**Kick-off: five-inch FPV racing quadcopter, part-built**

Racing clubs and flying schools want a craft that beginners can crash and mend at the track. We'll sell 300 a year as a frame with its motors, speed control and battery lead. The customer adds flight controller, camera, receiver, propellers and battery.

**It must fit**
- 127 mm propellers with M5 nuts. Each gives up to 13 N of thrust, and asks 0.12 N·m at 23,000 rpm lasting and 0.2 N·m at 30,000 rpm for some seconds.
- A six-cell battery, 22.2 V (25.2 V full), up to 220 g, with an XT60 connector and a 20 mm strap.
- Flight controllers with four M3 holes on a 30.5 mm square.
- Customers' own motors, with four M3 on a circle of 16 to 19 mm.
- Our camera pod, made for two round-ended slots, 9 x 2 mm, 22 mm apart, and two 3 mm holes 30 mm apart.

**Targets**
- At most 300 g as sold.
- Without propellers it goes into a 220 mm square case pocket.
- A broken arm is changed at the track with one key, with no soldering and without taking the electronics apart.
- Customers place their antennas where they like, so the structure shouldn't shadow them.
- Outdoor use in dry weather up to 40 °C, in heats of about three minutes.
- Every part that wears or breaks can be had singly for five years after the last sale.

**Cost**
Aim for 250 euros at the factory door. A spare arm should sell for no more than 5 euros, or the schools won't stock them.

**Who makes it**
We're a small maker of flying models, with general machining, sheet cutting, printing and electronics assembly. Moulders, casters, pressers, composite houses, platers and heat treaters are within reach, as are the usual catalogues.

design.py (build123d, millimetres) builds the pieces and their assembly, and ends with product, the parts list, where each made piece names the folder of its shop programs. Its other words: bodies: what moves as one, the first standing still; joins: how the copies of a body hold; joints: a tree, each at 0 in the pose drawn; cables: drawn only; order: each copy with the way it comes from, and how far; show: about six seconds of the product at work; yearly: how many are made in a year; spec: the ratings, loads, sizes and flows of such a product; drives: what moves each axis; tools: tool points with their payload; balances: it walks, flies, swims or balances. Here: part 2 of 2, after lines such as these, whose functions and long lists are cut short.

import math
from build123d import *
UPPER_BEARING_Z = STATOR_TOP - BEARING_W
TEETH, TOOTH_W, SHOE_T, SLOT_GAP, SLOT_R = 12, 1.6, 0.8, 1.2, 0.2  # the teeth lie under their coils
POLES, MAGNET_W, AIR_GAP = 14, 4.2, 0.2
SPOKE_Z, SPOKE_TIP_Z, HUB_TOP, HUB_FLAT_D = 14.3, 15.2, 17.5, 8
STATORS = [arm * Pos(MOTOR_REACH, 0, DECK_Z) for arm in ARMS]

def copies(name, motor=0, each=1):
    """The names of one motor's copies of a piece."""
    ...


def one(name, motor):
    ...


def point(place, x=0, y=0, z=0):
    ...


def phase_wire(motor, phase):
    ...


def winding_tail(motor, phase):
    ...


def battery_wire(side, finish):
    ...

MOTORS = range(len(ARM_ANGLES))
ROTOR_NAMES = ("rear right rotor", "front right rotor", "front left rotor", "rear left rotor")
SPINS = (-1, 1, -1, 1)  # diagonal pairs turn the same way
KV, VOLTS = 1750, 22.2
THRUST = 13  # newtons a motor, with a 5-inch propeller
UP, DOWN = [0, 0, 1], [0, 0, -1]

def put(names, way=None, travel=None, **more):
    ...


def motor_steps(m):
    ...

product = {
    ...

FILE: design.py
    "joints": [{"name": ROTOR_NAMES[m], "type": "hinge", "on": "frame", "moves": ROTOR_NAMES[m], "at": list(point(STATORS[m], z=UPPER_BEARING_Z)), "axis": UP} for m in MOTORS],
    # 5.5 mN m an ampere: 22 A give the rated torque, with 33 W in the hot winding and 4 W in the iron, a rise of 75 K in the propeller's wash; 37 A give the peak, for some seconds
    "drives": [{"joint": ROTOR_NAMES[m], "by": [copies("Coil", m, TEETH)[0], copies("Magnet", m, POLES)[0]], "rated": 0.12, "peak": 0.2, "speed": KV * VOLTS * 6, "brake": False} for m in MOTORS],
    "balances": True,  # it flies, once it has its propellers and flight controller
    "tools": [{"on": "Battery pad-1", "at": [0, 0, 0], "payload_kg": 0.22}],  # the battery; like the propellers and the flight controller it isn't fitted yet
    # Rails and what they feed:
    #   battery 22.2 V (25.2 V full), 60 A lasting and 150 A in bursts: XT60 plug, red and black lead to the board's tab; the capacitor on the same two pads; surges are clamped at 33 V
    #   12 V, 20 mA, from a regulator of its own on the board: the four gate drivers
    #   5.6 V, 1.5 A, from the board's step-down converter: the 3.3 V regulator, and through a diode and the front socket 5.2 V for the flight controller
    #   3.3 V, 0.1 A, from the board's regulator: the four controllers and the current amplifier
    #   each motor, 37 A peak: three half bridges of 40 V, and three silicone wires from their pads along the arm to the winding's tails in the sleeve
    #   no brakes, encoders, fuse or stop button: rotor position is read from the idle phase, and loss of throttle or pulling the plug stops the motors
    "cables": [
        *[wire(m, phase) for wire in (phase_wire, winding_tail) for m in MOTORS for phase in range(3)],
        battery_wire(1, "#f0330f plastic"),
        battery_wire(-1, "black silicone"),
    ],
    "order": [
        put(["Main plate-1"]), put(copies("Press nut", each=8), UP, 5),
        *[put([one("Arm", m)], DOWN, 8) for m in MOTORS],
        put(["Lower plate-1"], DOWN, 8), put(copies("Arm bolt", each=4), DOWN, 15), put(copies("Stack bolt", each=4), DOWN, 23),
        put(["Battery pad-1"], DOWN, 6),
        {"group": "capacitor", "steps": [put(["Capacitor-1"]), put(["Capacitor plus wire-1", "Capacitor minus wire-1"], (-1, 0, 0), 10)]},
        # The battery lead is soldered on the bench, where both faces of the board are seen and cleaned
        {"group": "speed controller", "steps": [
            put(["ESC board-1"]), put(["@capacitor"], UP, 20), put(copies("Battery joint", each=2), in_place="poured"),
            put(copies("Soft mount", each=4), DOWN, 5), put(["Socket staking-1"], in_place="poured")]},
        put(["Battery plug-1", "Plug cover-1"], UP, 20), put(["@speed controller"], UP, 12), put(["Cable tie-1"], in_place="wound"),
        *[step for m in MOTORS for step in motor_steps(m)],
        put(copies("Phase joint", each=12), in_place="poured"),
    ],
    "show": [
        *[{"move": {ROTOR_NAMES[m]: SPINS[m] * 360}, "seconds": 0.6} for m in MOTORS],
        *[{"move": {ROTOR_NAMES[m]: SPINS[m] * 360 * turns for m in MOTORS}, "seconds": 1.8, "steady": True} for turns in (3, 8)],
    ],
    "spec": {
        "grams": 260,
        "volts": VOLTS,
        "mates": [[one("Shaft", m), "M5"] for m in MOTORS],  # the propeller nuts
        "loads": [{"on": one("Shaft", m), "newtons": THRUST, "way": UP, "at": list(point(STATORS[m], z=HUB_TOP))} for m in MOTORS[:2]],  # the left side mirrors the right
    },
}
